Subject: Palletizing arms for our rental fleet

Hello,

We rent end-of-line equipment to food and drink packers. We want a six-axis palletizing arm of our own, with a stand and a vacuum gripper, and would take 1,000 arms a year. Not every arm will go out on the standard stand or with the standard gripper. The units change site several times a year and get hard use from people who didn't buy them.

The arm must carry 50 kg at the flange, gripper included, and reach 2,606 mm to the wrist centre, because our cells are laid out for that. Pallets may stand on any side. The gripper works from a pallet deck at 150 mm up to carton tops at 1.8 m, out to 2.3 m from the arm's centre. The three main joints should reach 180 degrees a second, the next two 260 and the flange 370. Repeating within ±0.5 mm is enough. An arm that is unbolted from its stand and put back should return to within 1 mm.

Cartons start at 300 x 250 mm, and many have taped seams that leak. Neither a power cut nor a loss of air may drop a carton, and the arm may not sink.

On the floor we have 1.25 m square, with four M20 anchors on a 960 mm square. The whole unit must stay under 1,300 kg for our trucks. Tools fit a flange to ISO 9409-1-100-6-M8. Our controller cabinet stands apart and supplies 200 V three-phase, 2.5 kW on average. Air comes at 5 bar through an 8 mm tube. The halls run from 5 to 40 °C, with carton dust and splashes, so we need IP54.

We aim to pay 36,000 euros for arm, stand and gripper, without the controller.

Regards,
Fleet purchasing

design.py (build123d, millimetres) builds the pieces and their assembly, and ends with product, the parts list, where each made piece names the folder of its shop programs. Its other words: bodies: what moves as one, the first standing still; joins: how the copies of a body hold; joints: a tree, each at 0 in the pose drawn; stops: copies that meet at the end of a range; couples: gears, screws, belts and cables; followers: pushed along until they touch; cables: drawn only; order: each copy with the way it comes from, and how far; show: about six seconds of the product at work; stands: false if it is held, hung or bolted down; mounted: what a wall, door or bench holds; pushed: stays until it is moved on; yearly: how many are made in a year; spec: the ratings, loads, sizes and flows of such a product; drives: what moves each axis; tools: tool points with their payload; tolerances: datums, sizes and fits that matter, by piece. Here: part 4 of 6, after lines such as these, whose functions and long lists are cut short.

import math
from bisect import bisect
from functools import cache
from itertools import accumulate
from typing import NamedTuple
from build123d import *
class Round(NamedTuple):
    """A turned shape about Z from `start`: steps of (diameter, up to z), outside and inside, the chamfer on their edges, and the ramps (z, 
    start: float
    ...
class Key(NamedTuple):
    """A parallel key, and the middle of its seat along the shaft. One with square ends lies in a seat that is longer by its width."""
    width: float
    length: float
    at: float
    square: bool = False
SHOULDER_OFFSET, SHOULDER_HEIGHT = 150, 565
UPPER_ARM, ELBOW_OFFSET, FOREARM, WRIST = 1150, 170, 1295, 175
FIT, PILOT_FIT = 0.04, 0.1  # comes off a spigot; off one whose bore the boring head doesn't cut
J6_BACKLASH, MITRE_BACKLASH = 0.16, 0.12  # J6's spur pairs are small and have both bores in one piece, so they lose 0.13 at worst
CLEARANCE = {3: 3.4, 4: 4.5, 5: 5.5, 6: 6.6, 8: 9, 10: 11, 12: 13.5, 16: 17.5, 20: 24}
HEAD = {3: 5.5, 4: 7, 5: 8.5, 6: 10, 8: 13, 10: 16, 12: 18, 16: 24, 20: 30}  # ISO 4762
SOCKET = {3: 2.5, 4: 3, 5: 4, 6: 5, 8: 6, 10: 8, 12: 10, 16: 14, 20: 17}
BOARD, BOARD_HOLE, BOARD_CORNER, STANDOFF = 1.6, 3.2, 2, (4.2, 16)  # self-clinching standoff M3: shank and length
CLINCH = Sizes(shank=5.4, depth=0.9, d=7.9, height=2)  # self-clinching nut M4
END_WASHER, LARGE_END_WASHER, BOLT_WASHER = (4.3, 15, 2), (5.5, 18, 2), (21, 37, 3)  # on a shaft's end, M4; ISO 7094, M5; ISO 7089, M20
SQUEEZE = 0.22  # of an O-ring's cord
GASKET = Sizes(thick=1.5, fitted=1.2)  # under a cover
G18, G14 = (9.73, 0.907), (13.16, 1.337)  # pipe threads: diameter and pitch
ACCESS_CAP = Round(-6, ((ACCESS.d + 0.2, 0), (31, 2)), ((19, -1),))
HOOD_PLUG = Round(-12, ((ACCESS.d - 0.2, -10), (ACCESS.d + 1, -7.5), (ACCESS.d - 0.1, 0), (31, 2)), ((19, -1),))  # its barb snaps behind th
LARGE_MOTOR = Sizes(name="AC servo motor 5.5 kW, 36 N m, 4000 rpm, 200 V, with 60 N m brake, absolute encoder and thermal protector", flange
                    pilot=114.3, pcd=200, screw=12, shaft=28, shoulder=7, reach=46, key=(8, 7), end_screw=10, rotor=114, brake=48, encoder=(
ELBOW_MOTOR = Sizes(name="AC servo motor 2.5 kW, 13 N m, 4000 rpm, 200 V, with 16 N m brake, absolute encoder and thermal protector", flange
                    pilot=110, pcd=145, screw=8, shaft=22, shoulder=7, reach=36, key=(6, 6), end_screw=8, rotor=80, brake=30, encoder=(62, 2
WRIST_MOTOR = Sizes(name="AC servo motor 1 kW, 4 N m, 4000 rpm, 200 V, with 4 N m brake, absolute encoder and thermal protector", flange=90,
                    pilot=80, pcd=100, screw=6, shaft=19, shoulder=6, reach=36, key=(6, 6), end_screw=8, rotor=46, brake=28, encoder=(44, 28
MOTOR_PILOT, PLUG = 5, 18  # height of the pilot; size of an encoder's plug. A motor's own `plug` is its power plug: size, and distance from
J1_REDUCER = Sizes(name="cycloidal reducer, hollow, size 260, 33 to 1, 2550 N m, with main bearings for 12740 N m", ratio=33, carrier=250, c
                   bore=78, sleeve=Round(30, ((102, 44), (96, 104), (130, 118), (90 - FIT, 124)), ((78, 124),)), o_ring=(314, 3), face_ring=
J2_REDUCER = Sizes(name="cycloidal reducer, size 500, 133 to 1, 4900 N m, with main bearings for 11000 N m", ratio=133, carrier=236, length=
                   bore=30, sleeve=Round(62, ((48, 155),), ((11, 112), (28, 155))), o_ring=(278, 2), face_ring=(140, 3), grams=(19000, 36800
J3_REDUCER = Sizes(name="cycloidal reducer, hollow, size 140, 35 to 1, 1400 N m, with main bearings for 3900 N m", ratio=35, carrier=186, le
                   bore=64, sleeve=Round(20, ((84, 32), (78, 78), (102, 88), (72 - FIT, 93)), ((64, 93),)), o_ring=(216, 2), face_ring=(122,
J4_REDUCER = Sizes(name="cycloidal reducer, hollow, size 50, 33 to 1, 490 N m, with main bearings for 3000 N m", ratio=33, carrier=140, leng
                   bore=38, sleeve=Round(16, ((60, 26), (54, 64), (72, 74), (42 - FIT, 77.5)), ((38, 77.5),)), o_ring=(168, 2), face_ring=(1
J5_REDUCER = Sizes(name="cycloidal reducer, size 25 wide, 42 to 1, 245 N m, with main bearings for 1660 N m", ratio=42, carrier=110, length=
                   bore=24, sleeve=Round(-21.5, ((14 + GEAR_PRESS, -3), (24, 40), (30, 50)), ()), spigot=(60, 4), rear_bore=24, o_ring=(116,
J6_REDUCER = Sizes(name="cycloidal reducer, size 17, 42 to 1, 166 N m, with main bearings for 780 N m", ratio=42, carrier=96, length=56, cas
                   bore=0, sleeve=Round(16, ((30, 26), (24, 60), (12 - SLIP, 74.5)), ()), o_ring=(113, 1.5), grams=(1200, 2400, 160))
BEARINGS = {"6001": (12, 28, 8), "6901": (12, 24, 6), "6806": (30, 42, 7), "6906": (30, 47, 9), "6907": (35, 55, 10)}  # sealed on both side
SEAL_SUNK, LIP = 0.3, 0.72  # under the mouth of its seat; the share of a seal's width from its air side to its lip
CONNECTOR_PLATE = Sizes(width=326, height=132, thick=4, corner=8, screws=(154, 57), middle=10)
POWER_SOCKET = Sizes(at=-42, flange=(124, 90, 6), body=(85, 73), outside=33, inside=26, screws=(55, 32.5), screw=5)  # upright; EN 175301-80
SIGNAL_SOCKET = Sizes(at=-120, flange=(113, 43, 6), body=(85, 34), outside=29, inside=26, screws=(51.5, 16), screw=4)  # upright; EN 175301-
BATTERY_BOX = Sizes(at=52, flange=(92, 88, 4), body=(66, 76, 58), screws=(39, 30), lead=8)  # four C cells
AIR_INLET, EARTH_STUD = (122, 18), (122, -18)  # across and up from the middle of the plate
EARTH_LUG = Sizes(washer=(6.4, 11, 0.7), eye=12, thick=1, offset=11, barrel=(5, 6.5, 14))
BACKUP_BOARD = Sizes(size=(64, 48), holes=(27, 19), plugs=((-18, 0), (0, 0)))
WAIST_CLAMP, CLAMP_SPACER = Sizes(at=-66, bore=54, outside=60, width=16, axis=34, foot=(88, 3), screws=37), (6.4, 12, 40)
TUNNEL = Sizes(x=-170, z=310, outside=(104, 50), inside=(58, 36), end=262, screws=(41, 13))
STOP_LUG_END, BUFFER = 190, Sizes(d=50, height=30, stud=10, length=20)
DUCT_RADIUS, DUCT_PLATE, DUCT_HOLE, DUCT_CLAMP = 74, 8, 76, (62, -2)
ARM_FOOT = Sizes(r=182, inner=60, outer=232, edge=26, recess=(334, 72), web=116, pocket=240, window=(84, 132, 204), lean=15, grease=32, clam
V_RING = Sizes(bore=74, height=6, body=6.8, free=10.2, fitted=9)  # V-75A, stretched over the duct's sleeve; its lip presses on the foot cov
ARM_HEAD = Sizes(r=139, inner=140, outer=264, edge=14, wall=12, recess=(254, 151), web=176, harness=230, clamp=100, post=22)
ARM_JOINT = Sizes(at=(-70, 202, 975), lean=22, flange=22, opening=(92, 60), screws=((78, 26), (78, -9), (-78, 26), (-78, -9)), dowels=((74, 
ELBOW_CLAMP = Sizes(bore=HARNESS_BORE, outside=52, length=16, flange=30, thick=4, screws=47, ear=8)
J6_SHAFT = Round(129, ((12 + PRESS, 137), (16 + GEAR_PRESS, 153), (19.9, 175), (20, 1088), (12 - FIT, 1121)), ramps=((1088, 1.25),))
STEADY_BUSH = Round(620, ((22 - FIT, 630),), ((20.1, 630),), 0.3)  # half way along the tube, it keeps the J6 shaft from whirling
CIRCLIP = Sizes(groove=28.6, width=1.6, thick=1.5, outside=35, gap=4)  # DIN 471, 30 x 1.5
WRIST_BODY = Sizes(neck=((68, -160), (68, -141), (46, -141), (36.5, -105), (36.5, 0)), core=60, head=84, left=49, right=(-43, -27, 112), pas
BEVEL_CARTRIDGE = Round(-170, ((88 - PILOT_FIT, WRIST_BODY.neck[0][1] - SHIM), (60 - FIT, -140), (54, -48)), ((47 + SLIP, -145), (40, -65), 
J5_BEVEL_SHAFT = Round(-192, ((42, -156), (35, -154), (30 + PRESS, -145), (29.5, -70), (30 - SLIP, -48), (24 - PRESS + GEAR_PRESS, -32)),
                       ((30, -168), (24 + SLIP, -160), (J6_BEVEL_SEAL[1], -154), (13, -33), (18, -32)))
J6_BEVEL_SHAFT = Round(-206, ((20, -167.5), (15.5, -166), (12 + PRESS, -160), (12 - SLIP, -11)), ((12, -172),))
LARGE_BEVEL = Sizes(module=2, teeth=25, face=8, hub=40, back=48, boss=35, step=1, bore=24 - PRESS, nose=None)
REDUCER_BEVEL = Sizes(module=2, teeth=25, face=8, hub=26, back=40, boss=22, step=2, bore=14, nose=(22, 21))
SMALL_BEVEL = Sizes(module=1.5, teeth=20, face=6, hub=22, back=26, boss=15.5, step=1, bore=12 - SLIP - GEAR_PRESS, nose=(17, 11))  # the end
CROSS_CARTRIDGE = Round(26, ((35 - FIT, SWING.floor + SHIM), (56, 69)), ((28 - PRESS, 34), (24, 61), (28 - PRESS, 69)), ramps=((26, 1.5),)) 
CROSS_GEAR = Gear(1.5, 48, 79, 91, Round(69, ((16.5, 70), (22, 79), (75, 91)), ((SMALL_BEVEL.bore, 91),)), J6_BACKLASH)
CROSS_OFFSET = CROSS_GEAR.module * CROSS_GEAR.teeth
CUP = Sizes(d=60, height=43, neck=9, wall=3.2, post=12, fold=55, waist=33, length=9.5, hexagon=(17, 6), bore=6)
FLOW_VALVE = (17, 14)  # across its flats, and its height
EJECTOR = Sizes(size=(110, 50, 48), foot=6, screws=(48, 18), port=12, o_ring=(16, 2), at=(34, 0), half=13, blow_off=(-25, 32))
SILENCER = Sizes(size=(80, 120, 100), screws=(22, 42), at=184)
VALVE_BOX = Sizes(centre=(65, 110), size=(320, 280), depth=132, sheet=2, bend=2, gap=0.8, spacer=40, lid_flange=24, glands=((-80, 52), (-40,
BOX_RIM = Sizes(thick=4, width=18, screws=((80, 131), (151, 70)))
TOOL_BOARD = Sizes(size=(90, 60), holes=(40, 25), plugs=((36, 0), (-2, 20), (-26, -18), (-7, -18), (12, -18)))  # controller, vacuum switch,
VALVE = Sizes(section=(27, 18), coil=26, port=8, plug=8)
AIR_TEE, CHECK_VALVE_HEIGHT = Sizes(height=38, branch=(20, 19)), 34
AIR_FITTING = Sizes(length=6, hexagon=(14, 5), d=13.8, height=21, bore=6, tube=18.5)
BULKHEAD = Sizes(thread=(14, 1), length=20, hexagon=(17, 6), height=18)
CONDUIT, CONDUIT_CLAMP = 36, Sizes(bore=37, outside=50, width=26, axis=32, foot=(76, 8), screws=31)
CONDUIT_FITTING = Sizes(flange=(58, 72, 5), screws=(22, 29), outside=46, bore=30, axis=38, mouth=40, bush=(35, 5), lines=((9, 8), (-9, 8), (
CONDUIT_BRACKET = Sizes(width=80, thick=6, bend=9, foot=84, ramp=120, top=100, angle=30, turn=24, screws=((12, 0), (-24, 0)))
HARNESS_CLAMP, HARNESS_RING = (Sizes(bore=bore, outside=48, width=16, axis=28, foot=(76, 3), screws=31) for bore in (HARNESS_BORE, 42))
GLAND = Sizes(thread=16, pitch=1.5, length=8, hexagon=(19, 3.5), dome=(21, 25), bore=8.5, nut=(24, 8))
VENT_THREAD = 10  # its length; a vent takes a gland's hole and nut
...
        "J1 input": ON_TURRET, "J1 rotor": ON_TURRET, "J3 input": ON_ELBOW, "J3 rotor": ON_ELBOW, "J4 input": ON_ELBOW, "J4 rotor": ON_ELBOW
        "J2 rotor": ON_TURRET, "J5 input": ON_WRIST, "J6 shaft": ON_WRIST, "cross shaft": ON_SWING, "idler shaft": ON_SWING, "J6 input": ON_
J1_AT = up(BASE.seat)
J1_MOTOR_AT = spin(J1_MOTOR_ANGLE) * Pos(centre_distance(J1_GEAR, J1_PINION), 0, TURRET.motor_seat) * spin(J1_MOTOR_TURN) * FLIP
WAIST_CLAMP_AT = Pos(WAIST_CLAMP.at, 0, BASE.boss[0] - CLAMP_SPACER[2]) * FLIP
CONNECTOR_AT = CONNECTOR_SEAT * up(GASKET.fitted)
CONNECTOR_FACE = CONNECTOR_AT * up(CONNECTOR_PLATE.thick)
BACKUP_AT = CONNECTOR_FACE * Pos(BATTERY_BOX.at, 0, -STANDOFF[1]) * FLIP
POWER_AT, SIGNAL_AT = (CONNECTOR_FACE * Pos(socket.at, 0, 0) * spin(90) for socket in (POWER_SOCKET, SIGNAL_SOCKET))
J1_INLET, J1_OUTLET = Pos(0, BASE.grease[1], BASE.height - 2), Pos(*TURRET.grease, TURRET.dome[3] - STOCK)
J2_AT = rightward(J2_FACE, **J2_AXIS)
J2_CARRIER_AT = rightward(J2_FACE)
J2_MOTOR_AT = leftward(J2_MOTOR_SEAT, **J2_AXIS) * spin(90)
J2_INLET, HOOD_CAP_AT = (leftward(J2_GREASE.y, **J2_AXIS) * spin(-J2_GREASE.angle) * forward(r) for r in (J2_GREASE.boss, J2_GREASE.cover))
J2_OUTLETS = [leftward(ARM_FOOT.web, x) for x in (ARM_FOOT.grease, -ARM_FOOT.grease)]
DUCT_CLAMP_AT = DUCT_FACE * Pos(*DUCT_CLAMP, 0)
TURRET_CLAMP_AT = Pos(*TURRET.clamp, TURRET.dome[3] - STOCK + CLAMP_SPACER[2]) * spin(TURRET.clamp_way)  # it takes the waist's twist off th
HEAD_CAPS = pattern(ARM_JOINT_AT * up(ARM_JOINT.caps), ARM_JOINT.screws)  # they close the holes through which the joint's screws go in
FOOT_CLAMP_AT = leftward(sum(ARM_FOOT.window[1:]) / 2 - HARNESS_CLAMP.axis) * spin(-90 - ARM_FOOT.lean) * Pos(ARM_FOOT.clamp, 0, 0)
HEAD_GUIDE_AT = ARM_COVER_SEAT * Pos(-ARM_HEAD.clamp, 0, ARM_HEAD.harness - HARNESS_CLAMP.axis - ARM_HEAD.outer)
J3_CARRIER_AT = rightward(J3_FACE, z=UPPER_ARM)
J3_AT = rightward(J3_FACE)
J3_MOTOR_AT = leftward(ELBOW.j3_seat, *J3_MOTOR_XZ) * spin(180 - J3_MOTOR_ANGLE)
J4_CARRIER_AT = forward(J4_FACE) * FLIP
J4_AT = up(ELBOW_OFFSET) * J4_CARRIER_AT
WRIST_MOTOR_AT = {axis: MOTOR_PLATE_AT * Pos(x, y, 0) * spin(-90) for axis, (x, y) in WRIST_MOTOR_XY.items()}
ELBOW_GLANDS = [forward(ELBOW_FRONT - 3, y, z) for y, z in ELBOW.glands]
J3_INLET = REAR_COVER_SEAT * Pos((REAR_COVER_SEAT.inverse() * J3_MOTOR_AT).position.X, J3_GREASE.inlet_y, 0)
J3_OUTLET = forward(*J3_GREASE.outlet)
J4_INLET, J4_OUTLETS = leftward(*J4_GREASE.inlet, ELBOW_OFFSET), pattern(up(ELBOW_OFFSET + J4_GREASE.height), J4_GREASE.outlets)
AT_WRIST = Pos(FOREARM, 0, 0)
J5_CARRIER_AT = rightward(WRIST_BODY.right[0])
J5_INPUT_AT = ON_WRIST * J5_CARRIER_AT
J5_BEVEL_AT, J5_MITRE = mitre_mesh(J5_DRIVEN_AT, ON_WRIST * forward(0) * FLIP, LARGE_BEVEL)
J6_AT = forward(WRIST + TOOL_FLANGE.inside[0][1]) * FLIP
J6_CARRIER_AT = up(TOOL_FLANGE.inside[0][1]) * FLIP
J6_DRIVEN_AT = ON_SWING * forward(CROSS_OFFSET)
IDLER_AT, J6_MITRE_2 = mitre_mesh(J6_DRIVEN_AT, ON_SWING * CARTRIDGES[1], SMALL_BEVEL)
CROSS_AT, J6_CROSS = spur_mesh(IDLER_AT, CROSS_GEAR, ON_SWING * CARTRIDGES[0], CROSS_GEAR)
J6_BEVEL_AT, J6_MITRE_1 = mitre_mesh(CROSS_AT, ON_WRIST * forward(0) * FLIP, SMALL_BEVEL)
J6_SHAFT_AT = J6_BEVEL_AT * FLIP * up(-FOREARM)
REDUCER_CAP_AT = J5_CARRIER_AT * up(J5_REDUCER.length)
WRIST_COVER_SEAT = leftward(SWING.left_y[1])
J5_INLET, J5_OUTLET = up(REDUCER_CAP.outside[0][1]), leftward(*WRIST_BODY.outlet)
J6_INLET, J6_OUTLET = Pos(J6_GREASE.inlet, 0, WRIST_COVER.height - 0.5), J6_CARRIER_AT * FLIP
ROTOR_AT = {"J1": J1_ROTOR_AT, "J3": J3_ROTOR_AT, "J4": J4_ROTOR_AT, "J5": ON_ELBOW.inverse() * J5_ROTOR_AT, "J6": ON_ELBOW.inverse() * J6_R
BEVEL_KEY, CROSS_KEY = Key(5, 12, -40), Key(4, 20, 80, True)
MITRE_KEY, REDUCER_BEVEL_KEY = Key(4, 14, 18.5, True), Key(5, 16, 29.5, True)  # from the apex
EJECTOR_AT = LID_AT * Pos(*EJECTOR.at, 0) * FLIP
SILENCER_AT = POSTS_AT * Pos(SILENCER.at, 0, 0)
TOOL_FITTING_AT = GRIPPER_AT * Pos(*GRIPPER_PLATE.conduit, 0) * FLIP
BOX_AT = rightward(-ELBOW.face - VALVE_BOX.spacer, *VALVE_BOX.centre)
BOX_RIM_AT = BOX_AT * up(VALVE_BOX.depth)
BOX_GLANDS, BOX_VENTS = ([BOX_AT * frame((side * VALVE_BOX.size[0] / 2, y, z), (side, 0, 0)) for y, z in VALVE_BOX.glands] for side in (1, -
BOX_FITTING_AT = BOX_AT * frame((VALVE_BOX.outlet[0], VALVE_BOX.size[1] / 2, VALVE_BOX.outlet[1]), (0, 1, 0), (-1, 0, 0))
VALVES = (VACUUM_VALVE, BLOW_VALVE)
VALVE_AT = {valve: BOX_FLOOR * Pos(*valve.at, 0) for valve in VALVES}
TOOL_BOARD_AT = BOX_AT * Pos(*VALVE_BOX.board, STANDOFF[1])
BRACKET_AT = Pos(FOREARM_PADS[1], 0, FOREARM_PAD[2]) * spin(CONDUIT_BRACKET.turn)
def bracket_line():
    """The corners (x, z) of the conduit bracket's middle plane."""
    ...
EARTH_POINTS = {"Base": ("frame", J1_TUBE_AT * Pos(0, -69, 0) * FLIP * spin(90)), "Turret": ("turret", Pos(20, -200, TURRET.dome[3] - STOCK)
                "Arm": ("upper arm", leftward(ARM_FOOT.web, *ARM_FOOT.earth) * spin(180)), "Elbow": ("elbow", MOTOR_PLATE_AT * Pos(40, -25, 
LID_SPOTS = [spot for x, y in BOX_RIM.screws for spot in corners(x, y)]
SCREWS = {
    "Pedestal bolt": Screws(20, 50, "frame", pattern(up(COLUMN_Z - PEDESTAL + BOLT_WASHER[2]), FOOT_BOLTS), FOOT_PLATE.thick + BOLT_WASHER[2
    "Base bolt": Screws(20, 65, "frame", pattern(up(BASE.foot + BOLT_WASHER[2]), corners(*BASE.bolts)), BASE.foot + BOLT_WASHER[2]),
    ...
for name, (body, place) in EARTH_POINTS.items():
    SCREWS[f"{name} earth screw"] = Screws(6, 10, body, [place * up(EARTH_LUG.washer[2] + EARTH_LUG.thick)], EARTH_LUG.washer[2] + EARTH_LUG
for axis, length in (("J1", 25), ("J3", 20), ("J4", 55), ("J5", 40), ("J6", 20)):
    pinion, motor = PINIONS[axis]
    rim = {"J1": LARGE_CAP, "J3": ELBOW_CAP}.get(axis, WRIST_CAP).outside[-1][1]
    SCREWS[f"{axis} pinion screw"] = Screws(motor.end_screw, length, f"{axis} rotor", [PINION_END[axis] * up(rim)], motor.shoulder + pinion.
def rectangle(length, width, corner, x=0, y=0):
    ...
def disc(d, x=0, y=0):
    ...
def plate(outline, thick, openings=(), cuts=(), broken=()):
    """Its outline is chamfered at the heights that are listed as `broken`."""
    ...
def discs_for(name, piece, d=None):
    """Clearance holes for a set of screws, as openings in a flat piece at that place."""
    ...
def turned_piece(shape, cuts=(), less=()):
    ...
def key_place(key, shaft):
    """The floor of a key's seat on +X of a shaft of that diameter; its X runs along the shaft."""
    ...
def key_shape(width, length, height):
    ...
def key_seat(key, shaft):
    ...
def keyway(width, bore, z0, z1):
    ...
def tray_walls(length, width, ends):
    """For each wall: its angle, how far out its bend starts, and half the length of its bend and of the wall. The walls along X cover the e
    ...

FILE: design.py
def tray(length, width, depth, ends, cuts):
    """A sheet with its two sides bent up, and its ends too if it has any."""
    t, r, walls = VALVE_BOX.sheet, VALVE_BOX.bend, tray_walls(length, width, ends)
    _, b, a, _ = walls[-1]
    with BuildPart() as piece:
        add(block(-a, a, -b, b, 0, t))
        for angle, out, half, wide in walls:
            bend = Solid.revolve(Face(Wire.make_polygon([(out, -half, 0), (out, half, 0), (out, half, t), (out, -half, t)])), 90, Axis((out, 0, r + t), (0, -1, 0)))
            add([spin(angle) * bend, spin(angle) * block(out + r, out + r + t, -wide, wide, r + t, depth)])
        machine(cuts)
    return piece.part


def sheet_holes(places, d):
    return [drilled(p, d, VALVE_BOX.sheet + 0.5, 0.5) for p in places]


def under_heads(name, piece):
    return [piece.inverse() * p for p in feet(name)]


def valve_box_cuts():
    floor, local = up(VALVE_BOX.sheet), BOX_AT.inverse()
    return [*sheet_holes([local * p for p in SCREWS["Valve box screw"].places], CLEARANCE[8]), *sheet_holes(under_heads("Valve screw", BOX_AT), CLEARANCE[3]),
            *sheet_holes(pattern(floor * Pos(*VALVE_BOX.board, 0), corners(*TOOL_BOARD.holes)), STANDOFF[0]),
            *sheet_holes([local * BOX_FITTING_AT], CONDUIT_FITTING.bush[0] + 0.5), *sheet_holes(under_heads("Box fitting screw", BOX_AT), CLINCH.shank)]


BOX_CHANNEL = (VALVE_BOX.size[0] - 2 * VALVE_BOX.sheet, VALVE_BOX.size[1], VALVE_BOX.depth, False)
BOX_LID = (*(side + 2 * (VALVE_BOX.sheet + VALVE_BOX.bend) for side in VALVE_BOX.size), VALVE_BOX.lid_flange, True)


def make_valve_box():
    return tray(*BOX_CHANNEL, valve_box_cuts())


@cache
def make_box_end():
    b = VALVE_BOX
    with BuildPart() as piece:
        with BuildSketch() as outline:
            Rectangle(b.size[1], b.depth, align=(Align.CENTER, Align.MIN))
            fillet(outline.vertices().group_by(Axis.Y)[0], b.bend + b.sheet)
            with Locations(*b.glands):
                Circle((GLAND.thread + 0.5) / 2, mode=Mode.SUBTRACT)
        extrude(amount=b.sheet)
    return piece.part


def box_frame(thick, holes=(), cuts=()):
    length, width = VALVE_BOX.size
    return plate(Face(Wire.make_rect(length, width)), thick, [rectangle(length - 2 * BOX_RIM.width, width - 2 * BOX_RIM.width, 6), *holes], cuts)


def box_rim_cuts():
    return taps_for("Box lid screw", BOX_RIM_AT, BOX_RIM.thick + 1)


def make_box_rim():
    return box_frame(BOX_RIM.thick, cuts=box_rim_cuts())


def make_box_gasket():
    return box_frame(GASKET.thick, discs_for("Box lid screw", BOX_RIM_AT))


def box_lid_cuts():
    return sheet_holes(pattern(up(VALVE_BOX.sheet), LID_SPOTS), CLEARANCE[4])


def make_box_lid():
    return tray(*BOX_LID, box_lid_cuts())


def bracket_cuts():
    return [*holes_for("Bracket screw", BRACKET_AT), *taps_for("Conduit clamp screw", BRACKET_AT, CONDUIT_BRACKET.thick + 1)[2:]]


def make_conduit_bracket():
    b = CONDUIT_BRACKET
    with BuildPart() as piece:
        with BuildSketch(Plane.XZ):
            with BuildLine():
                FilletPolyline(*bracket_line(), radius=b.bend + b.thick / 2)
            trace(line_width=b.thick)
        extrude(amount=b.width / 2, both=True)
        machine(bracket_cuts())
    return piece.part


# ================================================================ bought motors
def ring(inside, outside, z0, z1):
    return revolved([(inside / 2, z0), (outside / 2, z0), (outside / 2, z1), (inside / 2, z1)])


def hexagon(flats, z0, z1):
    return Solid.extrude(Face(Wire.make_polygon([(*polar(flats / math.sqrt(3), 60 * k), z0) for k in range(6)])), (0, 0, z1 - z0))


def cut_square(side, corners_d, z0, z1):
    return block(-side / 2, side / 2, -side / 2, side / 2, z0, z1) & rod(corners_d, z0, z1)


def plain_holes(cuts):
    return [c.place * rod(c.d, -c.depth, c.above) for c in cuts]


def o_ring_groove(bore, cord):
    """In a face on z = 0 that looks up."""
    return ring(bore - 0.3 * cord, bore + 2.3 * cord, -(1 - SQUEEZE) * cord, 1)


def o_ring_place(cord):
    return up((SQUEEZE - 0.5) * cord)


@cache
def make_o_ring(bore, cord):
    with BuildPart() as piece:
        Torus((bore + cord) / 2, cord / 2)
    return piece.part


def motor_o_ring(motor):
    return math.ceil(motor.pilot + motor.cord), motor.cord


def plug_places(motor):
    """Where the plugs of the power lead and of the encoder lead stand on a motor, looking outward."""
    d, length = motor.encoder
    if motor.plug_way[0]:
        return [frame((motor.tail / 2, 0, motor.plug[1] - motor.length), motor.plug_way), frame((d / 2, 0, -motor.length - length / 2), motor.plug_way)]
    return [frame((motor.tail / 2 - PLUG / 2 - 1, 0, -motor.length), motor.plug_way), frame((0, 0, -motor.length - length), motor.plug_way)]


def plug(place, size=PLUG):
    """A round socket with its plug in it."""
    return place * spun([(size / 2 - 2, -2), (size / 2 - 2, 3), (size / 2, 3), (size / 2, size * 2 / 3), (size / 3, size)])


def motor_body(motor, side, z0, z1):
    return cut_square(side, motor.pcd - HEAD[motor.screw] - 2, z0, z1)


def stator_size(motor):
    return min(motor.body, motor.pcd - HEAD[motor.screw] - 2) - 12


@cache
def make_motor_housing(motor):
    back = motor.brake - motor.length
    with BuildPart() as piece:
        add(cut_square(motor.flange, motor.corners, -motor.thick, 0))
        add(motor_body(motor, motor.body, back, -motor.thick))
        add(o_ring_groove(*motor_o_ring(motor)), mode=Mode.SUBTRACT)
        revolve(turned(Round(-1, ((motor.pilot - FIT, MOTOR_PILOT),))), Axis.Z)
        add([rod(stator_size(motor), back, -motor.thick - 8), rod(motor.shaft + 7.1, -motor.thick - 9, MOTOR_PILOT)], mode=Mode.SUBTRACT)
        add([p * rod(CLEARANCE[motor.screw], -motor.thick, 0) for p in bolt_circle(Location(), motor.pcd, 4, 45)], mode=Mode.SUBTRACT)
    return piece.part


@cache
def make_motor_stator(motor):
    return turned_piece(Round(motor.brake - motor.length, ((stator_size(motor), -motor.thick - 8),), ((motor.rotor + 1.5, -motor.thick - 8),)))


@cache
def make_motor_brake(motor):
    with BuildPart() as piece:
        add(motor_body(motor, motor.tail, -motor.length, motor.brake - motor.length))
        add(plug(plug_places(motor)[0], motor.plug[0]))
        add(rod(motor.shaft + 0.1, -motor.length, 0), mode=Mode.SUBTRACT)
    return piece.part


@cache
def make_motor_encoder(motor):
    d, length = motor.encoder
    with BuildPart() as piece:
        add(rod(d, -motor.length - length, -motor.length))
        fillet(piece.faces().sort_by(Axis.Z)[0].edges(), 4)
        add(plug(plug_places(motor)[1]))
        add(rod(motor.shaft + 0.1, -motor.length - 10, 0), mode=Mode.SUBTRACT)
    return piece.part


def rotor_cuts(motor):
    return [tapped(up(motor.reach), motor.end_screw, 2.5 * motor.end_screw)]


@cache
def make_motor_rotor(motor):
    (width, height), length = motor.key, motor.reach - motor.shoulder - 6
    steps = ((motor.shaft, motor.brake - motor.length + 0.1), (motor.rotor, -motor.thick - 8.1), (motor.shaft + 7, motor.shoulder), (motor.shaft - FIT / 2, motor.reach))
    with BuildPart() as piece:
        revolve(turned(Round(-motor.length - 8, steps)), Axis.Z)
        add(key_place(Key(width, length, (motor.reach + motor.shoulder) / 2), motor.shaft) * key_shape(width, length, height))
        add(plain_holes(rotor_cuts(motor)), mode=Mode.SUBTRACT)
    return piece.part

# ================================================================ bought reducers: case, carrier and input, with the holes of each
def reducer_cuts(axis):
    """The reducer of an axis, and the holes in its case, carrier and input."""
    return {
        "J1": lambda: (J1_REDUCER, holes_for("J1 case screw", J1_AT, sunk=35), taps_for("J1 carrier screw", J1_AT), taps_for("J1 gear screw", J1_AT)),
        "J2": lambda: (J2_REDUCER, holes_for("J2 case screw", J2_AT), taps_for("J2 carrier screw", J2_CARRIER_AT), []),
        "J3": lambda: (J3_REDUCER, holes_for("J3 case screw", J3_AT), taps_for("J3 carrier screw", J3_CARRIER_AT), taps_for("J3 gear screw", J3_AT)),
        "J4": lambda: (J4_REDUCER, holes_for("J4 case screw", J4_AT), holes_for("J4 carrier screw", J4_CARRIER_AT, sunk=12), taps_for("J4 gear screw", J4_AT)),
        "J5": lambda: (J5_REDUCER, holes_for("J5 case screw", J5_CARRIER_AT) + taps_for("Reducer cap screw", J5_CARRIER_AT), holes_for("J5 carrier screw", AT_WRIST * J5_CARRIER_AT, sunk=13),
                       taps_for("J5 input screw", J5_CARRIER_AT)),
        "J6": lambda: (J6_REDUCER, holes_for("J6 case screw", J6_AT), [*taps_for("Flange screw", J6_CARRIER_AT), grease_thread(FLIP, J6_REDUCER.sleeve.start)],
                       taps_for("J6 input screw", J6_AT)),
    }[axis]()


def main_bearings(reducer, play=0):
    """The collar of the carrier that the two main bearings hold."""
    low, high = reducer.case[0] + 10, reducer.length - 12
    return rod(getattr(reducer, "collar", reducer.carrier + 4) + play, low - play / 2, high + play / 2)


def pilot(d):
    return d - (PILOT_FIT if d > 100 else FIT)


def case_face(reducer):
    """The face that closes the grease room: the flange, or at J5 the back of the case, under its cap."""
    return up(reducer.length if reducer is J5_REDUCER else reducer.flange[1])


def make_reducer_case(axis):
    r, cuts, _, _ = reducer_cuts(axis)
    (front, d), (z0, z1, flange) = r.case, r.flange
    with BuildPart() as piece:
        revolve(turned(Round(front, (((pilot(d), z0),) if z0 > front else ()) + ((flange, z1), (pilot(d), r.length)), ((r.carrier + 0.1, r.length),))), Axis.Z)
        add([main_bearings(r, 0.1), *plain_holes(cuts), case_face(r) * o_ring_groove(*r.o_ring)], mode=Mode.SUBTRACT)
    return piece.part


def make_reducer_carrier(axis):
    r, _, cuts, _ = reducer_cuts(axis)
    with BuildPart() as piece:
        revolve(turned(Round(0, ((pilot(r.carrier), r.length),))), Axis.Z)
        add(main_bearings(r))
        if hasattr(r, "face_ring"):
            add(FLIP * o_ring_groove(*r.face_ring), mode=Mode.SUBTRACT)
        if hasattr(r, "spigot"):
            revolve(turned(Round(-r.spigot[1], ((r.spigot[0] - FIT, 1),))), Axis.Z)
        if hasattr(r, "rear_bore"):  # an anvil backs the input through it while the gear is pressed on, and the cap's grease goes in there
            add(rod(r.rear_bore, r.sleeve.outside[-1][1], r.length), mode=Mode.SUBTRACT)
        add([rod(d + 0.1, z0 - 0.05, z1 + 0.05) for (_, z0), (d, z1) in zip(((0, r.sleeve.start), *r.sleeve.outside), r.sleeve.outside)], mode=Mode.SUBTRACT)
        add([*plain_holes(cuts), *([rod(r.bore + 0.1, -10, max(r.sleeve.start, 0))] if r.bore else [])], mode=Mode.SUBTRACT)
    return piece.part


def make_reducer_input(axis):
    r, _, _, cuts = reducer_cuts(axis)
    keyways = {"J2": lambda: [keyway(LARGE_MOTOR.key[0], LARGE_MOTOR.shaft, *(z for _, z in r.sleeve.inside))],
               "J5": lambda: [key_seat(REDUCER_BEVEL_KEY._replace(at=REDUCER_BEVEL_KEY.at + WRIST_BODY.right[0]), REDUCER_BEVEL.bore)],
               "J6": lambda: [key_seat(MITRE_KEY._replace(at=J6_AT.position.X - CROSS_OFFSET - MITRE_KEY.at), SMALL_BEVEL.bore)]}
    return turned_piece(r.sleeve, less=plain_holes(cuts) + keyways.get(axis, list)())


# ================================================================ bought mitre gears: the apex on the origin, the hub toward +z
def bevel_gear(bevel, key, holes=()):
    m, pitch, side = bevel.module, bevel.module * bevel.teeth / 2, math.sqrt(0.5)
    cone, toe = pitch / side, 1 - bevel.face * side / pitch
    on_back = lambda rise, across=0: Vector(pitch + rise * side, across, pitch - rise * side)
    flank = [(r * math.cos(a) - cone, r * math.sin(a)) for r in (cone + m * k for k in (-1.4, -0.8, -0.3, 0.1, 0.55, 1)) for a in [involute_half(m, bevel.teeth / side, r, MITRE_BACKLASH) - MITRE_BACKLASH / 4 / cone]]
    heel = [on_back(rise, across) for rise, across in flank] + [on_back(rise, -across) for rise, across in flank[::-1]]
    tooth = Solid.make_loft([Wire.make_polygon(heel), Wire.make_polygon([p * toe for p in heel])], True)
    root, under = on_back(-1.25 * m), on_back(-2 * m)
    bore, (nose, front) = bevel.bore / 2, bevel.nose or (bevel.bore, under.Z * toe)
    body = [(bore, front), (nose / 2, front), (nose / 2, under.Z * toe), (under.X * toe, under.Z * toe), (root.X * toe, root.Z * toe), (root.X, root.Z), (under.X, under.Z), (bevel.hub / 2, under.Z),
            (bevel.hub / 2, bevel.back - bevel.step), (bevel.boss / 2, bevel.back - bevel.step), (bevel.boss / 2, bevel.back), (bore, bevel.back)]
    with BuildPart() as piece:
        add(revolved(body))
        add([keyway(key.width, bevel.bore, 0, bevel.back), *plain_holes(holes)], mode=Mode.SUBTRACT)
        add([spin(360 * k / bevel.teeth) * tooth for k in range(bevel.teeth)], clean=False)
    return piece.part


SET_SCREW_AT = frame((0, LARGE_BEVEL.hub / 2, -BEVEL_KEY.at), (0, 1, 0))
SET_SCREW_HOLE = tapped(SET_SCREW_AT, 5, (LARGE_BEVEL.hub - LARGE_BEVEL.bore) / 2 + 1)


def make_large_bevel():
    return bevel_gear(LARGE_BEVEL, BEVEL_KEY, [SET_SCREW_HOLE])


def make_reducer_bevel():
    return bevel_gear(REDUCER_BEVEL, REDUCER_BEVEL_KEY)


@cache
def make_small_bevel():
    return bevel_gear(SMALL_BEVEL, MITRE_KEY)


# ================================================================ standard parts
@cache
def make_screw(d, length):
    tip, edge = min(0.12 * d, 0.6), 0.09 * d
    with BuildPart() as piece:
        add(spun([(d / 2 - tip, -length), (d / 2, tip - length), (d / 2, 0), (HEAD[d] / 2, 0), (HEAD[d] / 2, d - edge), (HEAD[d] / 2 - edge, d)]))
        add(hexagon(SOCKET[d], 0.45 * d, d), mode=Mode.SUBTRACT)
    return piece.part


def make_set_screw():
    return turned_piece(Round(-8, ((5, 0),)), less=[hexagon(2.5, -3, 0)])


@cache
def make_washer(bore, outside, thick):
    return plate(disc(outside), thick, [disc(bore)])


@cache
def make_nut(d, flats, height):
    with BuildPart() as piece:
        add(hexagon(flats, 0, height))
        Hole(d / 2)
    return piece.part


@cache
def make_dowel(d, length):
    return turned_piece(Round(0, ((d, length),), lead=d / 10))


@cache
def make_key(width, length, square):
    with BuildPart() as piece:
        add(block(-length / 2, length / 2, -width / 2, width / 2, 0, width) if square else key_shape(width, length, width))
    return piece.part


def make_steady_bush():
    return turned_piece(STEADY_BUSH)


def make_circlip():
    c = CIRCLIP
    return plate(disc(c.outside, 0, 0.7), c.thick, [disc(c.groove), rectangle(c.gap, c.outside, 1, 0, -c.outside / 2)])


@cache
def make_bearing_ring(number, outer):
    bore, outside, width = BEARINGS[number]
    race = bore + 0.32 * (outside - bore)
    return turned_piece(Round(0, ((outside if outer else race, width),), ((race + 0.5 if outer else bore, width),), 0.3))


def make_seal(shaft, outside, width):
    """The air side lies on z = 0."""
    r, h = shaft / 2, (outside - shaft) / 2
    shell = [(r + a * h, b * width) for a, b in ((0.93, 0), (1, 0.1), (1, 0.9), (0.93, 1), (0.75, 1), (0.72, 0.28))]
    lip = [(r + a * width, b * width) for a, b in ((0.3, 0.28), (0.3, 0.95), (0.23, 0.95), (0, LIP), (0.2, 0.28), (0.22, 0))]
    with BuildPart() as piece:
        add(revolved(shell + lip))
    return piece.part


def make_v_ring():
    r, v = V_RING.bore / 2, V_RING
    with BuildPart() as piece:
        add(revolved([(r, 0), (r + 0.6 * v.height, 0), (r + v.height, v.body - 2), (r + 2.2, v.body - 1.4), (r + v.height + 1, v.free - 0.8), (r + v.height + 0.4, v.free), (r, v.body)]))
    return piece.part


@cache
def make_standoff():
    return make_washer(3, *STANDOFF)


@cache
def make_clinch_nut():
    return turned_piece(Round(-CLINCH.depth, ((CLINCH.shank, 0), (CLINCH.d, CLINCH.height)), ((4, CLINCH.height),), 0))


def fitting(thread, length, head, top, bore=0, place=Location()):
    """A thread under z = 0, a hexagon (flats, height) on it, and a round top of (radius, z)."""
    with BuildPart() as piece:
        add(place * spun([(thread / 2 - 0.6, -length), (thread / 2, 0.6 - length), (thread / 2, 0)]))
        add(place * hexagon(head[0], 0, head[1]))
        add(place * spun([(top[0][0], head[1]), *top]))
        if bore:
            Hole(bore / 2)
    return piece.part


@cache
def make_grease_nipple():
    return fitting(10, 5.5, (11, 3), [(2.5, 5.8), (3.25, 6.8), (3.25, 7.9), (1.6, 10.5)], 2, spin(30))


@cache
def make_screw_plug():
    return turned_piece(Round(-8, ((10, 0), (14, 3))), less=[hexagon(5, -2, 3)])


@cache
def make_gland():
    d, height = GLAND.dome
    return fitting(GLAND.thread, GLAND.length, GLAND.hexagon, [(7.6, 5.5), (d / 2, 5.5), (d / 2, height - 5), (7.6, height)], GLAND.bore)


@cache
def make_push_in_fitting(thread, height=AIR_FITTING.height):
    f = AIR_FITTING
    with BuildPart() as piece:
        add(fitting(thread, f.length, f.hexagon, [(f.d / 2, height - 2.5), (6, height - 2.5), (6, height)], f.bore))
        add(rod(AIR_TUBE, height - f.tube, height), mode=Mode.SUBTRACT)
    return piece.part


def make_check_valve():
    """Its poppet and spring are left out"""
    return make_push_in_fitting(G18[0], CHECK_VALVE_HEIGHT)


TEE_BRANCH = forward(0, z=AIR_TEE.branch[0])


def make_air_tee():
    with BuildPart() as piece:
        add([make_push_in_fitting(G18[0], AIR_TEE.height), TEE_BRANCH * rod(12, AIR_TUBE / 2 + 0.5, AIR_TEE.branch[1])])
        add(TEE_BRANCH * rod(AIR_TUBE - 0.4, 0, 8), mode=Mode.SUBTRACT)
        add(TEE_BRANCH * rod(AIR_TUBE, 8, AIR_TEE.branch[1]), mode=Mode.SUBTRACT)
    return piece.part


@cache
def make_exhaust_filter():
    return fitting(G18[0], 5.5, (12, 3.5), [(5.2, 5), (3.5, 8)])


def make_port_plug():
    return turned_piece(Round(-7, ((G18[0], 0), (14, 3))), less=[hexagon(5, -2, 3)])


@cache
def make_vent():
    return fitting(GLAND.thread, VENT_THREAD, GLAND.hexagon, [(9, 7.5), (7.5, 9)])


def make_air_inlet():
    b = BULKHEAD
    return fitting(b.thread[0], b.length, b.hexagon, [(7, b.height)], AIR_TUBE)


@cache
def make_buffer():
    return turned_piece(Round(-BUFFER.length, ((BUFFER.stud, 0), (BUFFER.d, BUFFER.height)), lead=1))


def make_stop_pin(stop):
    return turned_piece(Round(-stop.length, ((stop.stud, 0), (stop.d, stop.height)), lead=1), less=[hexagon(SOCKET[stop.stud], stop.height - 10, stop.height)])


@cache
def make_shoulder_plug():
    return turned_piece(HOOD_PLUG)


def make_access_cap():
    return turned_piece(ACCESS_CAP)


FLOW_VALVE_PORT = tapped(up(-FLOW_VALVE[1]) * FLIP, G14[0], CUP.length + 1.5, G14[1])


@cache
def make_flow_valve():
    """Its ball is left out"""
    with BuildPart() as piece:
        add([rod(G14[0], 0, CUP.length), hexagon(FLOW_VALVE[0], -FLOW_VALVE[1], 0)])
        add(plain_holes([FLOW_VALVE_PORT]), mode=Mode.SUBTRACT)
        Hole(CUP.bore / 2)
    return piece.part


@cache
def make_cup_fitting():
    return fitting(G14[0], CUP.length, CUP.hexagon, [(CUP.post / 2, CUP.hexagon[1] + CUP.neck)], CUP.bore, FLIP)


@cache
def make_cup():
    top, neck, step = CUP.hexagon[1], CUP.hexagon[1] + CUP.neck, (CUP.height - CUP.neck) / 1.6
    side = [(CUP.post / 2 + CUP.wall, top), (CUP.post / 2 + CUP.wall, neck), (CUP.fold / 2, neck + 0.45 * step), (CUP.fold / 2, neck + 0.55 * step), (CUP.waist / 2, neck + step), (CUP.d / 2, top + CUP.height)]
    with BuildPart() as piece:
        add(FLIP * revolved(side + [(r - CUP.wall, z) for r, z in side[::-1]]))
    return piece.part


# ================================================================ bought units
def flanged_unit(flange, screws, d, body, less=()):
    """A body on a flange with four screw holes."""
    with BuildPart() as piece:
        extrude(rectangle(*flange[:2], 4), flange[2])
        add(body)
        add([*less, *(Pos(x, y, 0) * rod(CLEARANCE[d], 0, flange[2]) for x, y in corners(*screws))], mode=Mode.SUBTRACT)
    return piece.part


def make_socket(s):
    mouth = prism(rounded_box(s.body[0] - 5, s.body[1] - 5, 2), 10, s.outside, draft=0).cut(block(-s.body[0], 5 - s.body[0] / 2, 4, 8, 0, 40))  # a rib keys the plug
    return flanged_unit(s.flange, s.screws, s.screw, prism(rounded_box(*s.body, 4), -s.inside, s.outside, draft=0), [mouth])


@cache
def make_earth_lug():
    lug = EARTH_LUG
    bore, outside, length = lug.barrel
    with BuildPart() as piece:
        extrude(spanned(((0, 0, lug.eye / 2), (0, lug.offset, outside / 2 + 0.3))), lug.thick)
        add(Pos(0, lug.offset, 0) * ring(bore, outside, lug.thick, length))
        Hole(lug.washer[0] / 2)
    return piece.part


def make_battery_box():
    b = BATTERY_BOX
    body = [prism(rounded_box(*b.body[:2], 8), 1, b.body[2], edge=3, draft=1), rod(b.lead, -CONNECTOR_PLATE.thick - 2, 1)]
    return flanged_unit(b.flange, b.screws, 4, body, [Pos(0, y, 0) * prism(rounded_box(b.body[0] - 10, 32, 6), -1, 3, draft=0) for y in (19, -19)])


def make_tool_fitting():
    f = CONDUIT_FITTING
    return flanged_unit(f.flange, f.screws, 4, rod(f.outside, 1, f.mouth), [rod(f.bore, 0, f.mouth), rod(CONDUIT + 1, 16, f.mouth)])


def make_box_fitting():
    f = CONDUIT_FITTING
    bent = lambda d, start, end: [rod(d, start, f.axis), frame((0, 0, f.axis), (1, 0, 0)) * rod(d, 0, end), up(f.axis) * Solid.make_sphere(d / 2 - 0.3)]
    return flanged_unit(f.flange, f.screws, 4, [*bent(f.outside, 1, f.mouth), rod(f.bush[0], -f.bush[1], 1)],
                        [*bent(f.bore, 0, f.mouth), frame((0, 0, f.axis), (1, 0, 0)) * rod(CONDUIT + 1, 16, f.mouth), *(Pos(0, y, 0) * rod(d, -f.bush[1], 1) for y, d in f.lines)])


def clamp(c):
    """What it holds runs along X. It opens at a hinge, and is drawn as one closed ring"""
    along = frame((0, 0, c.axis), (1, 0, 0))
    with BuildPart() as piece:
        extrude(rectangle(c.width, c.foot[0], 3), c.foot[1])
        add([block(-c.width / 2, c.width / 2, -c.bore / 2 + 4, c.bore / 2 - 4, 0, c.axis), along * rod(c.outside, -c.width / 2, c.width / 2)])
        add([along * rod(c.bore, -c.width, c.width), *(Pos(0, y, 0) * rod(CLEARANCE[6], 0, c.foot[1]) for y in (c.screws, -c.screws))], mode=Mode.SUBTRACT)
    return piece.part


@cache
def make_conduit_clamp():
    return clamp(CONDUIT_CLAMP)


@cache
def make_harness_clamp():
    return clamp(HARNESS_CLAMP)


@cache
def make_harness_ring():
    return clamp(HARNESS_RING)


def make_waist_clamp():
    return clamp(WAIST_CLAMP)


def make_elbow_clamp():
    """What it holds runs along Z. Its halves are drawn as one"""
    c = ELBOW_CLAMP
    with BuildPart() as piece:
        extrude(spanned(((c.screws, 0, c.ear), (0, 0, c.flange), (-c.screws, 0, c.ear), (0, 0, c.flange))), c.thick)
        add(rod(c.outside, 0, c.length))
        Hole(c.bore / 2)
        with Locations((c.screws, 0), (-c.screws, 0)):
            Hole(CLEARANCE[8] / 2)
    return piece.part


def valve_cuts(valve):
    width, thick = VALVE.section
    return [tapped(frame((x, side * width / 2, thick / 2), (0, side, 0), (1, 0, 0)), G18[0], VALVE.port, G18[1]) for x, side in valve.ports]


def make_valve_body(valve):
    width, thick = VALVE.section
    with BuildPart() as piece:
        add(block(-valve.length / 2, valve.length / 2, -width / 2, width / 2, 0, thick))
        fillet(piece.edges().filter_by(Axis.X), 1)
        add([*plain_holes(valve_cuts(valve)), *(Pos(x, y, 0) * rod(3.3, 0, thick) for x, y in corners(*valve.screws)[:2])], mode=Mode.SUBTRACT)
    return piece.part


def make_valve_ends(valve):
    width, thick = VALVE.section
    with BuildPart() as piece:
        add([block(*sorted((side * valve.length / 2, side * (valve.length / 2 + end))), 0.5 - width / 2, width / 2 - 0.5, 0.3, thick - 0.3) for side, end in zip((1, -1), valve.ends)])
        fillet(piece.edges().filter_by(Axis.X), 1)
        for side in valve.coils:
            button = frame((side * (valve.length + valve.ends[0]) / 2, width / 2 - 0.5, thick / 2), (0, 1, 0))  # it switches the valve by hand
            add(button * rod(6.4, -2, 2), mode=Mode.SUBTRACT)
            add(button * rod(5, -2, 2))
    return piece.part


def coil_plugs(valve):
    width, thick = VALVE.section
    return [frame((side * (valve.length / 2 + valve.ends[0] + VALVE.coil), width / 2 + 14, thick / 2), (side, 0, 0)) for side in valve.coils]


def make_valve_coils(valve):
    (width, thick), near = VALVE.section, valve.length / 2 + valve.ends[0]
    with BuildPart() as piece:
        add([block(*sorted((side * near, side * (near + VALVE.coil))), width / 2 - 1 - VALVE.coil, width / 2 - 1 + VALVE.coil, 0.2, thick - 0.2) for side in valve.coils])
        chamfer(piece.edges().filter_by(Axis.Y), 0.8)
        add([place * rod(13, 0, VALVE.plug) for place in coil_plugs(valve)])
    return piece.part


EJECTOR_PORTS = [tapped(p, G18[0], 8, G18[1]) for p in (frame((-EJECTOR.size[0] / 2, 0, 20), (-1, 0, 0)), rightward(-EJECTOR.half, *EJECTOR.blow_off))]  # nozzle and blow-off
EJECTOR_SWITCH, EJECTOR_EXHAUST = frame((-EJECTOR.size[0] / 2, 0, 39), (-1, 0, 0)), frame((EJECTOR.size[0] / 2, 0, 24), (1, 0, 0))


def make_ejector():
    """Its non-return valve, between the port and the nozzles, is drawn open"""
    length, width, height = EJECTOR.size
    body = [block(-length / 2, length / 2, -EJECTOR.half, EJECTOR.half, 0, height), EJECTOR_SWITCH * rod(10, 0, 8), EJECTOR_EXHAUST * rod(18, 0, 12)]
    ways = [rod(EJECTOR.port, 0, 24), frame((-length / 2, 0, 20), (1, 0, 0)) * rod(4, 0, length / 2), EJECTOR_EXHAUST * rod(12, -length / 2, 12), *plain_holes(EJECTOR_PORTS), FLIP * o_ring_groove(*EJECTOR.o_ring)]
    return flanged_unit((length, width, EJECTOR.foot), EJECTOR.screws, 4, body, ways)


SILENCER_INLET = SILENCER_AT.inverse() * EJECTOR_AT * EJECTOR_EXHAUST * up(SILENCER.at - SILENCER.size[0] / 2 - EJECTOR.at[0] - EJECTOR.size[0] / 2) * FLIP


def make_silencer():
    length, width, height = SILENCER.size
    with BuildPart() as piece:
        add([prism(rounded_box(length, width, 10), 0, height, edge=6, draft=0), SILENCER_INLET * rod(18, 0, 12)])
        add([*plain_holes(taps_for("Silencer screw", SILENCER_AT)), SILENCER_INLET * rod(12, -20, 12)], mode=Mode.SUBTRACT)
        add([block(length / 2 - 3, length, 20 - width / 2, width / 2 - 20, z, z + 4) for z in range(30, height - 20, 14)], mode=Mode.SUBTRACT)  # outlet slots
    return piece.part


# ================================================================ where the small parts sit, in the product's frame
def on(link, places):
    return [link * p for p in places]


def axis_stack(place, spots):
    return [place * up(z) for z in spots]


MOTORS = {"J1": LARGE_MOTOR, "J2": LARGE_MOTOR, "J3": ELBOW_MOTOR, "J4": WRIST_MOTOR, "J5": WRIST_MOTOR, "J6": WRIST_MOTOR}
MOTOR_AT = {"J1": ON_TURRET * J1_MOTOR_AT, "J2": ON_TURRET * J2_MOTOR_AT, "J3": ON_ELBOW * J3_MOTOR_AT, **{axis: ON_ELBOW * place for axis, place in WRIST_MOTOR_AT.items()}}
SPINDLE_AT = {"J2": MOTOR_AT["J2"], **{axis: LINK[f"{axis} rotor"] * place for axis, place in ROTOR_AT.items()}}
REDUCER_AT = {"J1": ON_TURRET * J1_AT, "J2": ON_TURRET * J2_AT, "J3": ON_ELBOW * J3_AT, "J4": ON_ELBOW * J4_AT, "J5": J5_INPUT_AT, "J6": ON_SWING * J6_AT}
LARGE, WRIST_AXES = ("J1", "J2"), ("J4", "J5", "J6")
J5_BEVEL_SHAFT_AT, J6_BEVEL_SHAFT_AT = J5_BEVEL_AT * FLIP, J6_BEVEL_AT * FLIP
CROSS_SHAFTS = [CROSS_AT, IDLER_AT]
SMALL_BEVELS = [J6_BEVEL_AT, CROSS_AT, IDLER_AT, J6_DRIVEN_AT]
END_WASHERS = [*(p * up(SMALL_BEVEL.nose[1]) * FLIP for p in SMALL_BEVELS), *(p * up(CROSS_GEAR.z1) for p in CROSS_SHAFTS)]
BEARINGS_6001 = [J6_SHAFT_AT * up(J6_SHAFT.start), *(p for place in CROSS_SHAFTS for p in axis_stack(place, (CROSS_CARTRIDGE.start, CROSS_CARTRIDGE.inside[1][1])))]
BEARINGS_6901 = axis_stack(J6_BEVEL_SHAFT_AT, (J6_BEVEL_SHAFT.outside[1][1], J5_BEVEL_SHAFT.outside[-1][1]))
BEARINGS_6906 = axis_stack(J5_BEVEL_SHAFT_AT, (J5_BEVEL_SHAFT.outside[1][1], BEVEL_CARTRIDGE.inside[2][1]))
GREASE_NIPPLES = [("frame", J1_INLET), ("turret", J2_INLET), ("elbow", J3_INLET), ("elbow", J4_INLET), ("swing", REDUCER_CAP_AT * J5_INLET), ("swing", WRIST_COVER_SEAT * up(GASKET.fitted) * J6_INLET)]
GREASE_PLUGS = [("turret", J1_OUTLET), *(("upper arm", p) for p in J2_OUTLETS), *(("elbow", p) for p in (J3_OUTLET, *J4_OUTLETS)), ("forearm", AT_WRIST * J5_OUTLET), ("tool", J6_OUTLET)]
ACCESS_CAPS = on(ON_ARM, HEAD_CAPS)
HARNESS_CLAMPS = [ON_TURRET * DUCT_CLAMP_AT, ON_ARM * FOOT_CLAMP_AT]
GLANDS = on(ON_ELBOW, ELBOW_GLANDS + BOX_GLANDS)
EARTH_SEATS = [ON_BASE * CONNECTOR_AT * Pos(*EARTH_STUD, 0) * FLIP, *(LINK[body] * place for body, place in EARTH_POINTS.values())]
EARTH_LUGS = [p * up(EARTH_LUG.washer[2]) for p in EARTH_SEATS]
BOLT_WASHERS = [ON_BASE * p * up(-BOLT_WASHER[2]) for name in ("Pedestal bolt", "Base bolt") for p in SCREWS[name].places]
AIR_INLET_AT = ON_BASE * CONNECTOR_FACE * Pos(*AIR_INLET, 0)
(NOZZLE_OUTLET, TEE_AT, *VACUUM_EXHAUSTS, PORT_PLUG_AT), (BLOW_OUTLET, BLOW_SUPPLY, BLOW_EXHAUST) = ([ON_ELBOW * VALVE_AT[valve] * cut.place for cut in valve_cuts(valve)] for valve in VALVES)
NOZZLE_INLET, CHECK_VALVE_AT = (ON_TOOL * EJECTOR_AT * cut.place for cut in EJECTOR_PORTS)
AIR_FITTINGS, EXHAUSTS = [NOZZLE_OUTLET, BLOW_OUTLET, BLOW_SUPPLY, NOZZLE_INLET], [*VACUUM_EXHAUSTS, BLOW_EXHAUST]
VENTS = on(ON_ELBOW, BOX_VENTS)
STANDOFFS = [*pattern(ON_BASE * BACKUP_AT * up(-STANDOFF[1]), corners(*BACKUP_BOARD.holes)), *pattern(ON_ELBOW * TOOL_BOARD_AT * up(-STANDOFF[1]), corners(*TOOL_BOARD.holes))]
CONDUIT_FITTINGS = [ON_ELBOW * BOX_FITTING_AT, ON_TOOL * TOOL_FITTING_AT]

def behind_sheet(name):
    return [ON_ELBOW * p * up(-SCREWS[name].grip - VALVE_BOX.sheet) * FLIP for p in SCREWS[name].places]


CLINCH_NUTS = behind_sheet("Box fitting screw")


# ================================================================ cable ways
def bends(route, radius):
    """Stations (body, point, direction) along corners (body, point), each corner rounded."""
    ways = [(b - a).normalized() for (_, a), (_, b) in zip(route, route[1:])]
    runs = [(b - a).length for (_, a), (_, b) in zip(route, route[1:])]
    needs = [0, *(radius * math.tan(math.radians(a.get_angle(b)) / 2) for a, b in zip(ways, ways[1:])), 0]
    stations = [(*route[0], ways[0])]
    for k, (body, corner) in enumerate(route[1:-1], 1):
        back = needs[k] * min(1, 0.99 * runs[k - 1] / (needs[k - 1] + needs[k] + 1e-9), 0.99 * runs[k] / (needs[k] + needs[k + 1] + 1e-9))
        stations += [(body, corner - ways[k - 1] * back, ways[k - 1]), (body, corner + ways[k] * back, ways[k])] if back > 2 else [(body, corner, ways[k])]
    return stations + [(*route[-1], ways[-1])]


def lay(stations, across, u, v):
    """A strand that keeps its place (u, v) in a bundle."""
    strand, last = [], stations[0][2]
    for body, at, along in stations:
        if (turn := last.cross(along)).length > 1e-6:
            across = across.rotate(Axis((0, 0, 0), turn), last.get_angle(along))
        strand.append((body, at + across * u + along.cross(across) * v, along))
        last = along
    return strand


def via(body, *points):
    return [(body, point(LINK[body], *p)) for p in points]


def into(body, place, out=0, lead=40):
    """The last two corners of a lead that goes into a plug or fitting, whose mouth stands `out` over its place."""
    return [(body, point(place, 0, 0, out + lead)), (body, point(place, 0, 0, out))]


def bend_radius(d):
    return 3 * d + 1


def turning_off(station, sense, corners, radius):
    """The stations by which a strand leaves its last one, forward or back, for those corners."""
    (body, at, along), run = station, radius
    for _ in range(8):
        run = 1.02 * radius * math.tan(math.radians((along * sense).get_angle(corners[0][1] - at - along * sense * run)) / 2) + 0.1
    stations = bends([(body, at), (body, at + along * sense * run), *corners], radius)[2:]
    return [(body, at, along * sense) for body, at, along in stations][::sense]


def branch(d, strand, before, after):
    """A strand with its two ends."""
    return turning_off(strand[0], -1, before[::-1], bend_radius(d)) + strand + turning_off(strand[-1], 1, after, bend_radius(d))


def cable(d, stations, finish="black rubber"):
    return {"d": d, "finish": finish, "through": [[body, at, along] for body, at, along in stations]}


def free_cable(d, route, finish="black rubber"):
    return cable(d, bends(route, bend_radius(d)), finish)


BASE_Z = point(WAIST_CLAMP_AT, 0, 0, WAIST_CLAMP.axis).Z
DUCT_Y, ARM_Y = TUNNEL.end + DUCT_PLATE + HARNESS_CLAMP.axis, sum(ARM_FOOT.window[1:]) / 2
TRUNK = bends(via("frame", (-110, WAIST_OFFSET, BASE_Z), (0, WAIST_OFFSET, BASE_Z), (0, WAIST_OFFSET, 200)), WAIST_BEND)
TRUNK += bends([*(("turret", point(ON_BASE, 0, y, z)) for y, z in ((WAIST_OFFSET, 312), (6, 430))), *via("turret", (TUNNEL.x, 0, 430), (TUNNEL.x, -26, TUNNEL.z + 3), (TUNNEL.x, DUCT_Y, TUNNEL.z + 3), (SHOULDER_OFFSET, DUCT_Y, SHOULDER_HEIGHT)),
               *via("upper arm", (0, ARM_Y, 0), point(FOOT_CLAMP_AT, 170, 0, HARNESS_CLAMP.axis), (-125, 172, 450), (-133, 182, 620), (-115, 192, 800), ARM_JOINT.at,
                    point(HEAD_GUIDE_AT, -22, 0, HARNESS_CLAMP.axis), (0, ARM_HEAD.harness, UPPER_ARM), (0, ARM_HEAD.web, UPPER_ARM)),
               *via("elbow", (0, 10, 0))], HARNESS_BEND)
WAIST, SHOULDER = 5, 16  # the stations of the trunk that the leads of J1 and J2 share, and those up to the arm's foot
POWER_IN, SIGNAL_IN = (ON_BASE * place * FLIP * up(socket.inside) for place, socket in ((POWER_AT, POWER_SOCKET), (SIGNAL_AT, SIGNAL_SOCKET)))
POWER_PINS = {"J1": (0, 20), "J2": (-24, 20), "J3": (4, -6), "J4": (4, -24), "J5": (-24, -24), "J6": (-24, -6), "earth": (30, 20)}
SIGNAL_PINS = {"J1": (20, 6), "J2": (-36, 6), "J3": (4, 6), "J4": (-6, 6), "J5": (-22, 6), "J6": (-16, -8), "tool": (0, -8), "backup": (34, 6)}
BACKUP_PLUGS = pattern(ON_BASE * BACKUP_AT * up(BOARD), BACKUP_BOARD.plugs)
TOOL_PLUGS = pattern(ON_ELBOW * TOOL_BOARD_AT * up(BOARD), TOOL_BOARD.plugs)


def in_clamp(x, u, v):
    return point(TURRET_CLAMP_AT, x, u, HARNESS_CLAMP.axis + v)


def past_clamp(u, v, behind, before=HARNESS_CLAMP.width + 6):
    """The corners of a lead that keeps its place (u, v) in the turret's clamp."""
    return in_clamp(-before, u, v), in_clamp(behind, u, v)


# For each axis: the place of its power lead and of its encoder lead in the bundle, and the corners of each after it leaves the bundle.
# Between the clamps in base and turret, 530 mm or more of each lead take J1's twist, 350 degrees a metre each way at most.
LEADS = {"J1": (((17.5, 15), ((-12, -22, WAIST_LOOP.corner), *past_clamp(-11.5, 3, 62, WAIST_LOOP.run))), ((-14.5, 11), ((22, -14, 430), (36, -85, 455), *past_clamp(-1, 14.5, 30), (40, -215, 540)))),
         "J2": (((0, 25.9), ((7, -20, WAIST_LOOP.corner), in_clamp(-WAIST_LOOP.run, 8, -4))), ((-15.5, 18), ((32, -22, 414), (46, -82, 450), *past_clamp(6, 11, 30), (105, -270, 440)))),
         "J3": (((1.8, -1.2), ((23, -42, 14),)), ((7.6, -9.1), ((-14, -45, -14), (4, -100, -26)))),
         "J4": (((-9.5, 4), ((-45, -40, 40), (-100, 20, 125))), ((-4.1, -11.1), ((-50, -30, 45), (-115, 30, 140)))),
         "J5": (((-8.9, -5.1), ((-40, -55, 40), (-100, -62, 125))), ((11.1, -4), ((-45, -70, 45), (-115, -70, 140)))),
         "J6": (((-0.9, 10.3), ((-45, -48, 22),)), ((11.6, 2.1), ((-70, -60, 34),)))}
AIR_SPOT, TOOL_SPOT, EARTH_SPOT, AIR_FINISH = (7.4, 7.9), (2, -11.6), (-7.6, 10.3), "dark green plastic"


def power_pin(name, lead=30):
    """The first two corners of a lead from the power socket."""
    return into("frame", POWER_IN * Pos(*POWER_PINS[name], 0), lead=lead)[::-1]


def signal_pin(name, lead=30):
    return into("frame", SIGNAL_IN * Pos(*SIGNAL_PINS[name], 0), lead=lead)[::-1]


def bundled(d, spot, source, after, finish, last=None, first=0):
    return cable(d, branch(d, lay(TRUNK[:last], Vector(0, 0, 1), *spot)[first:], source, after), finish)
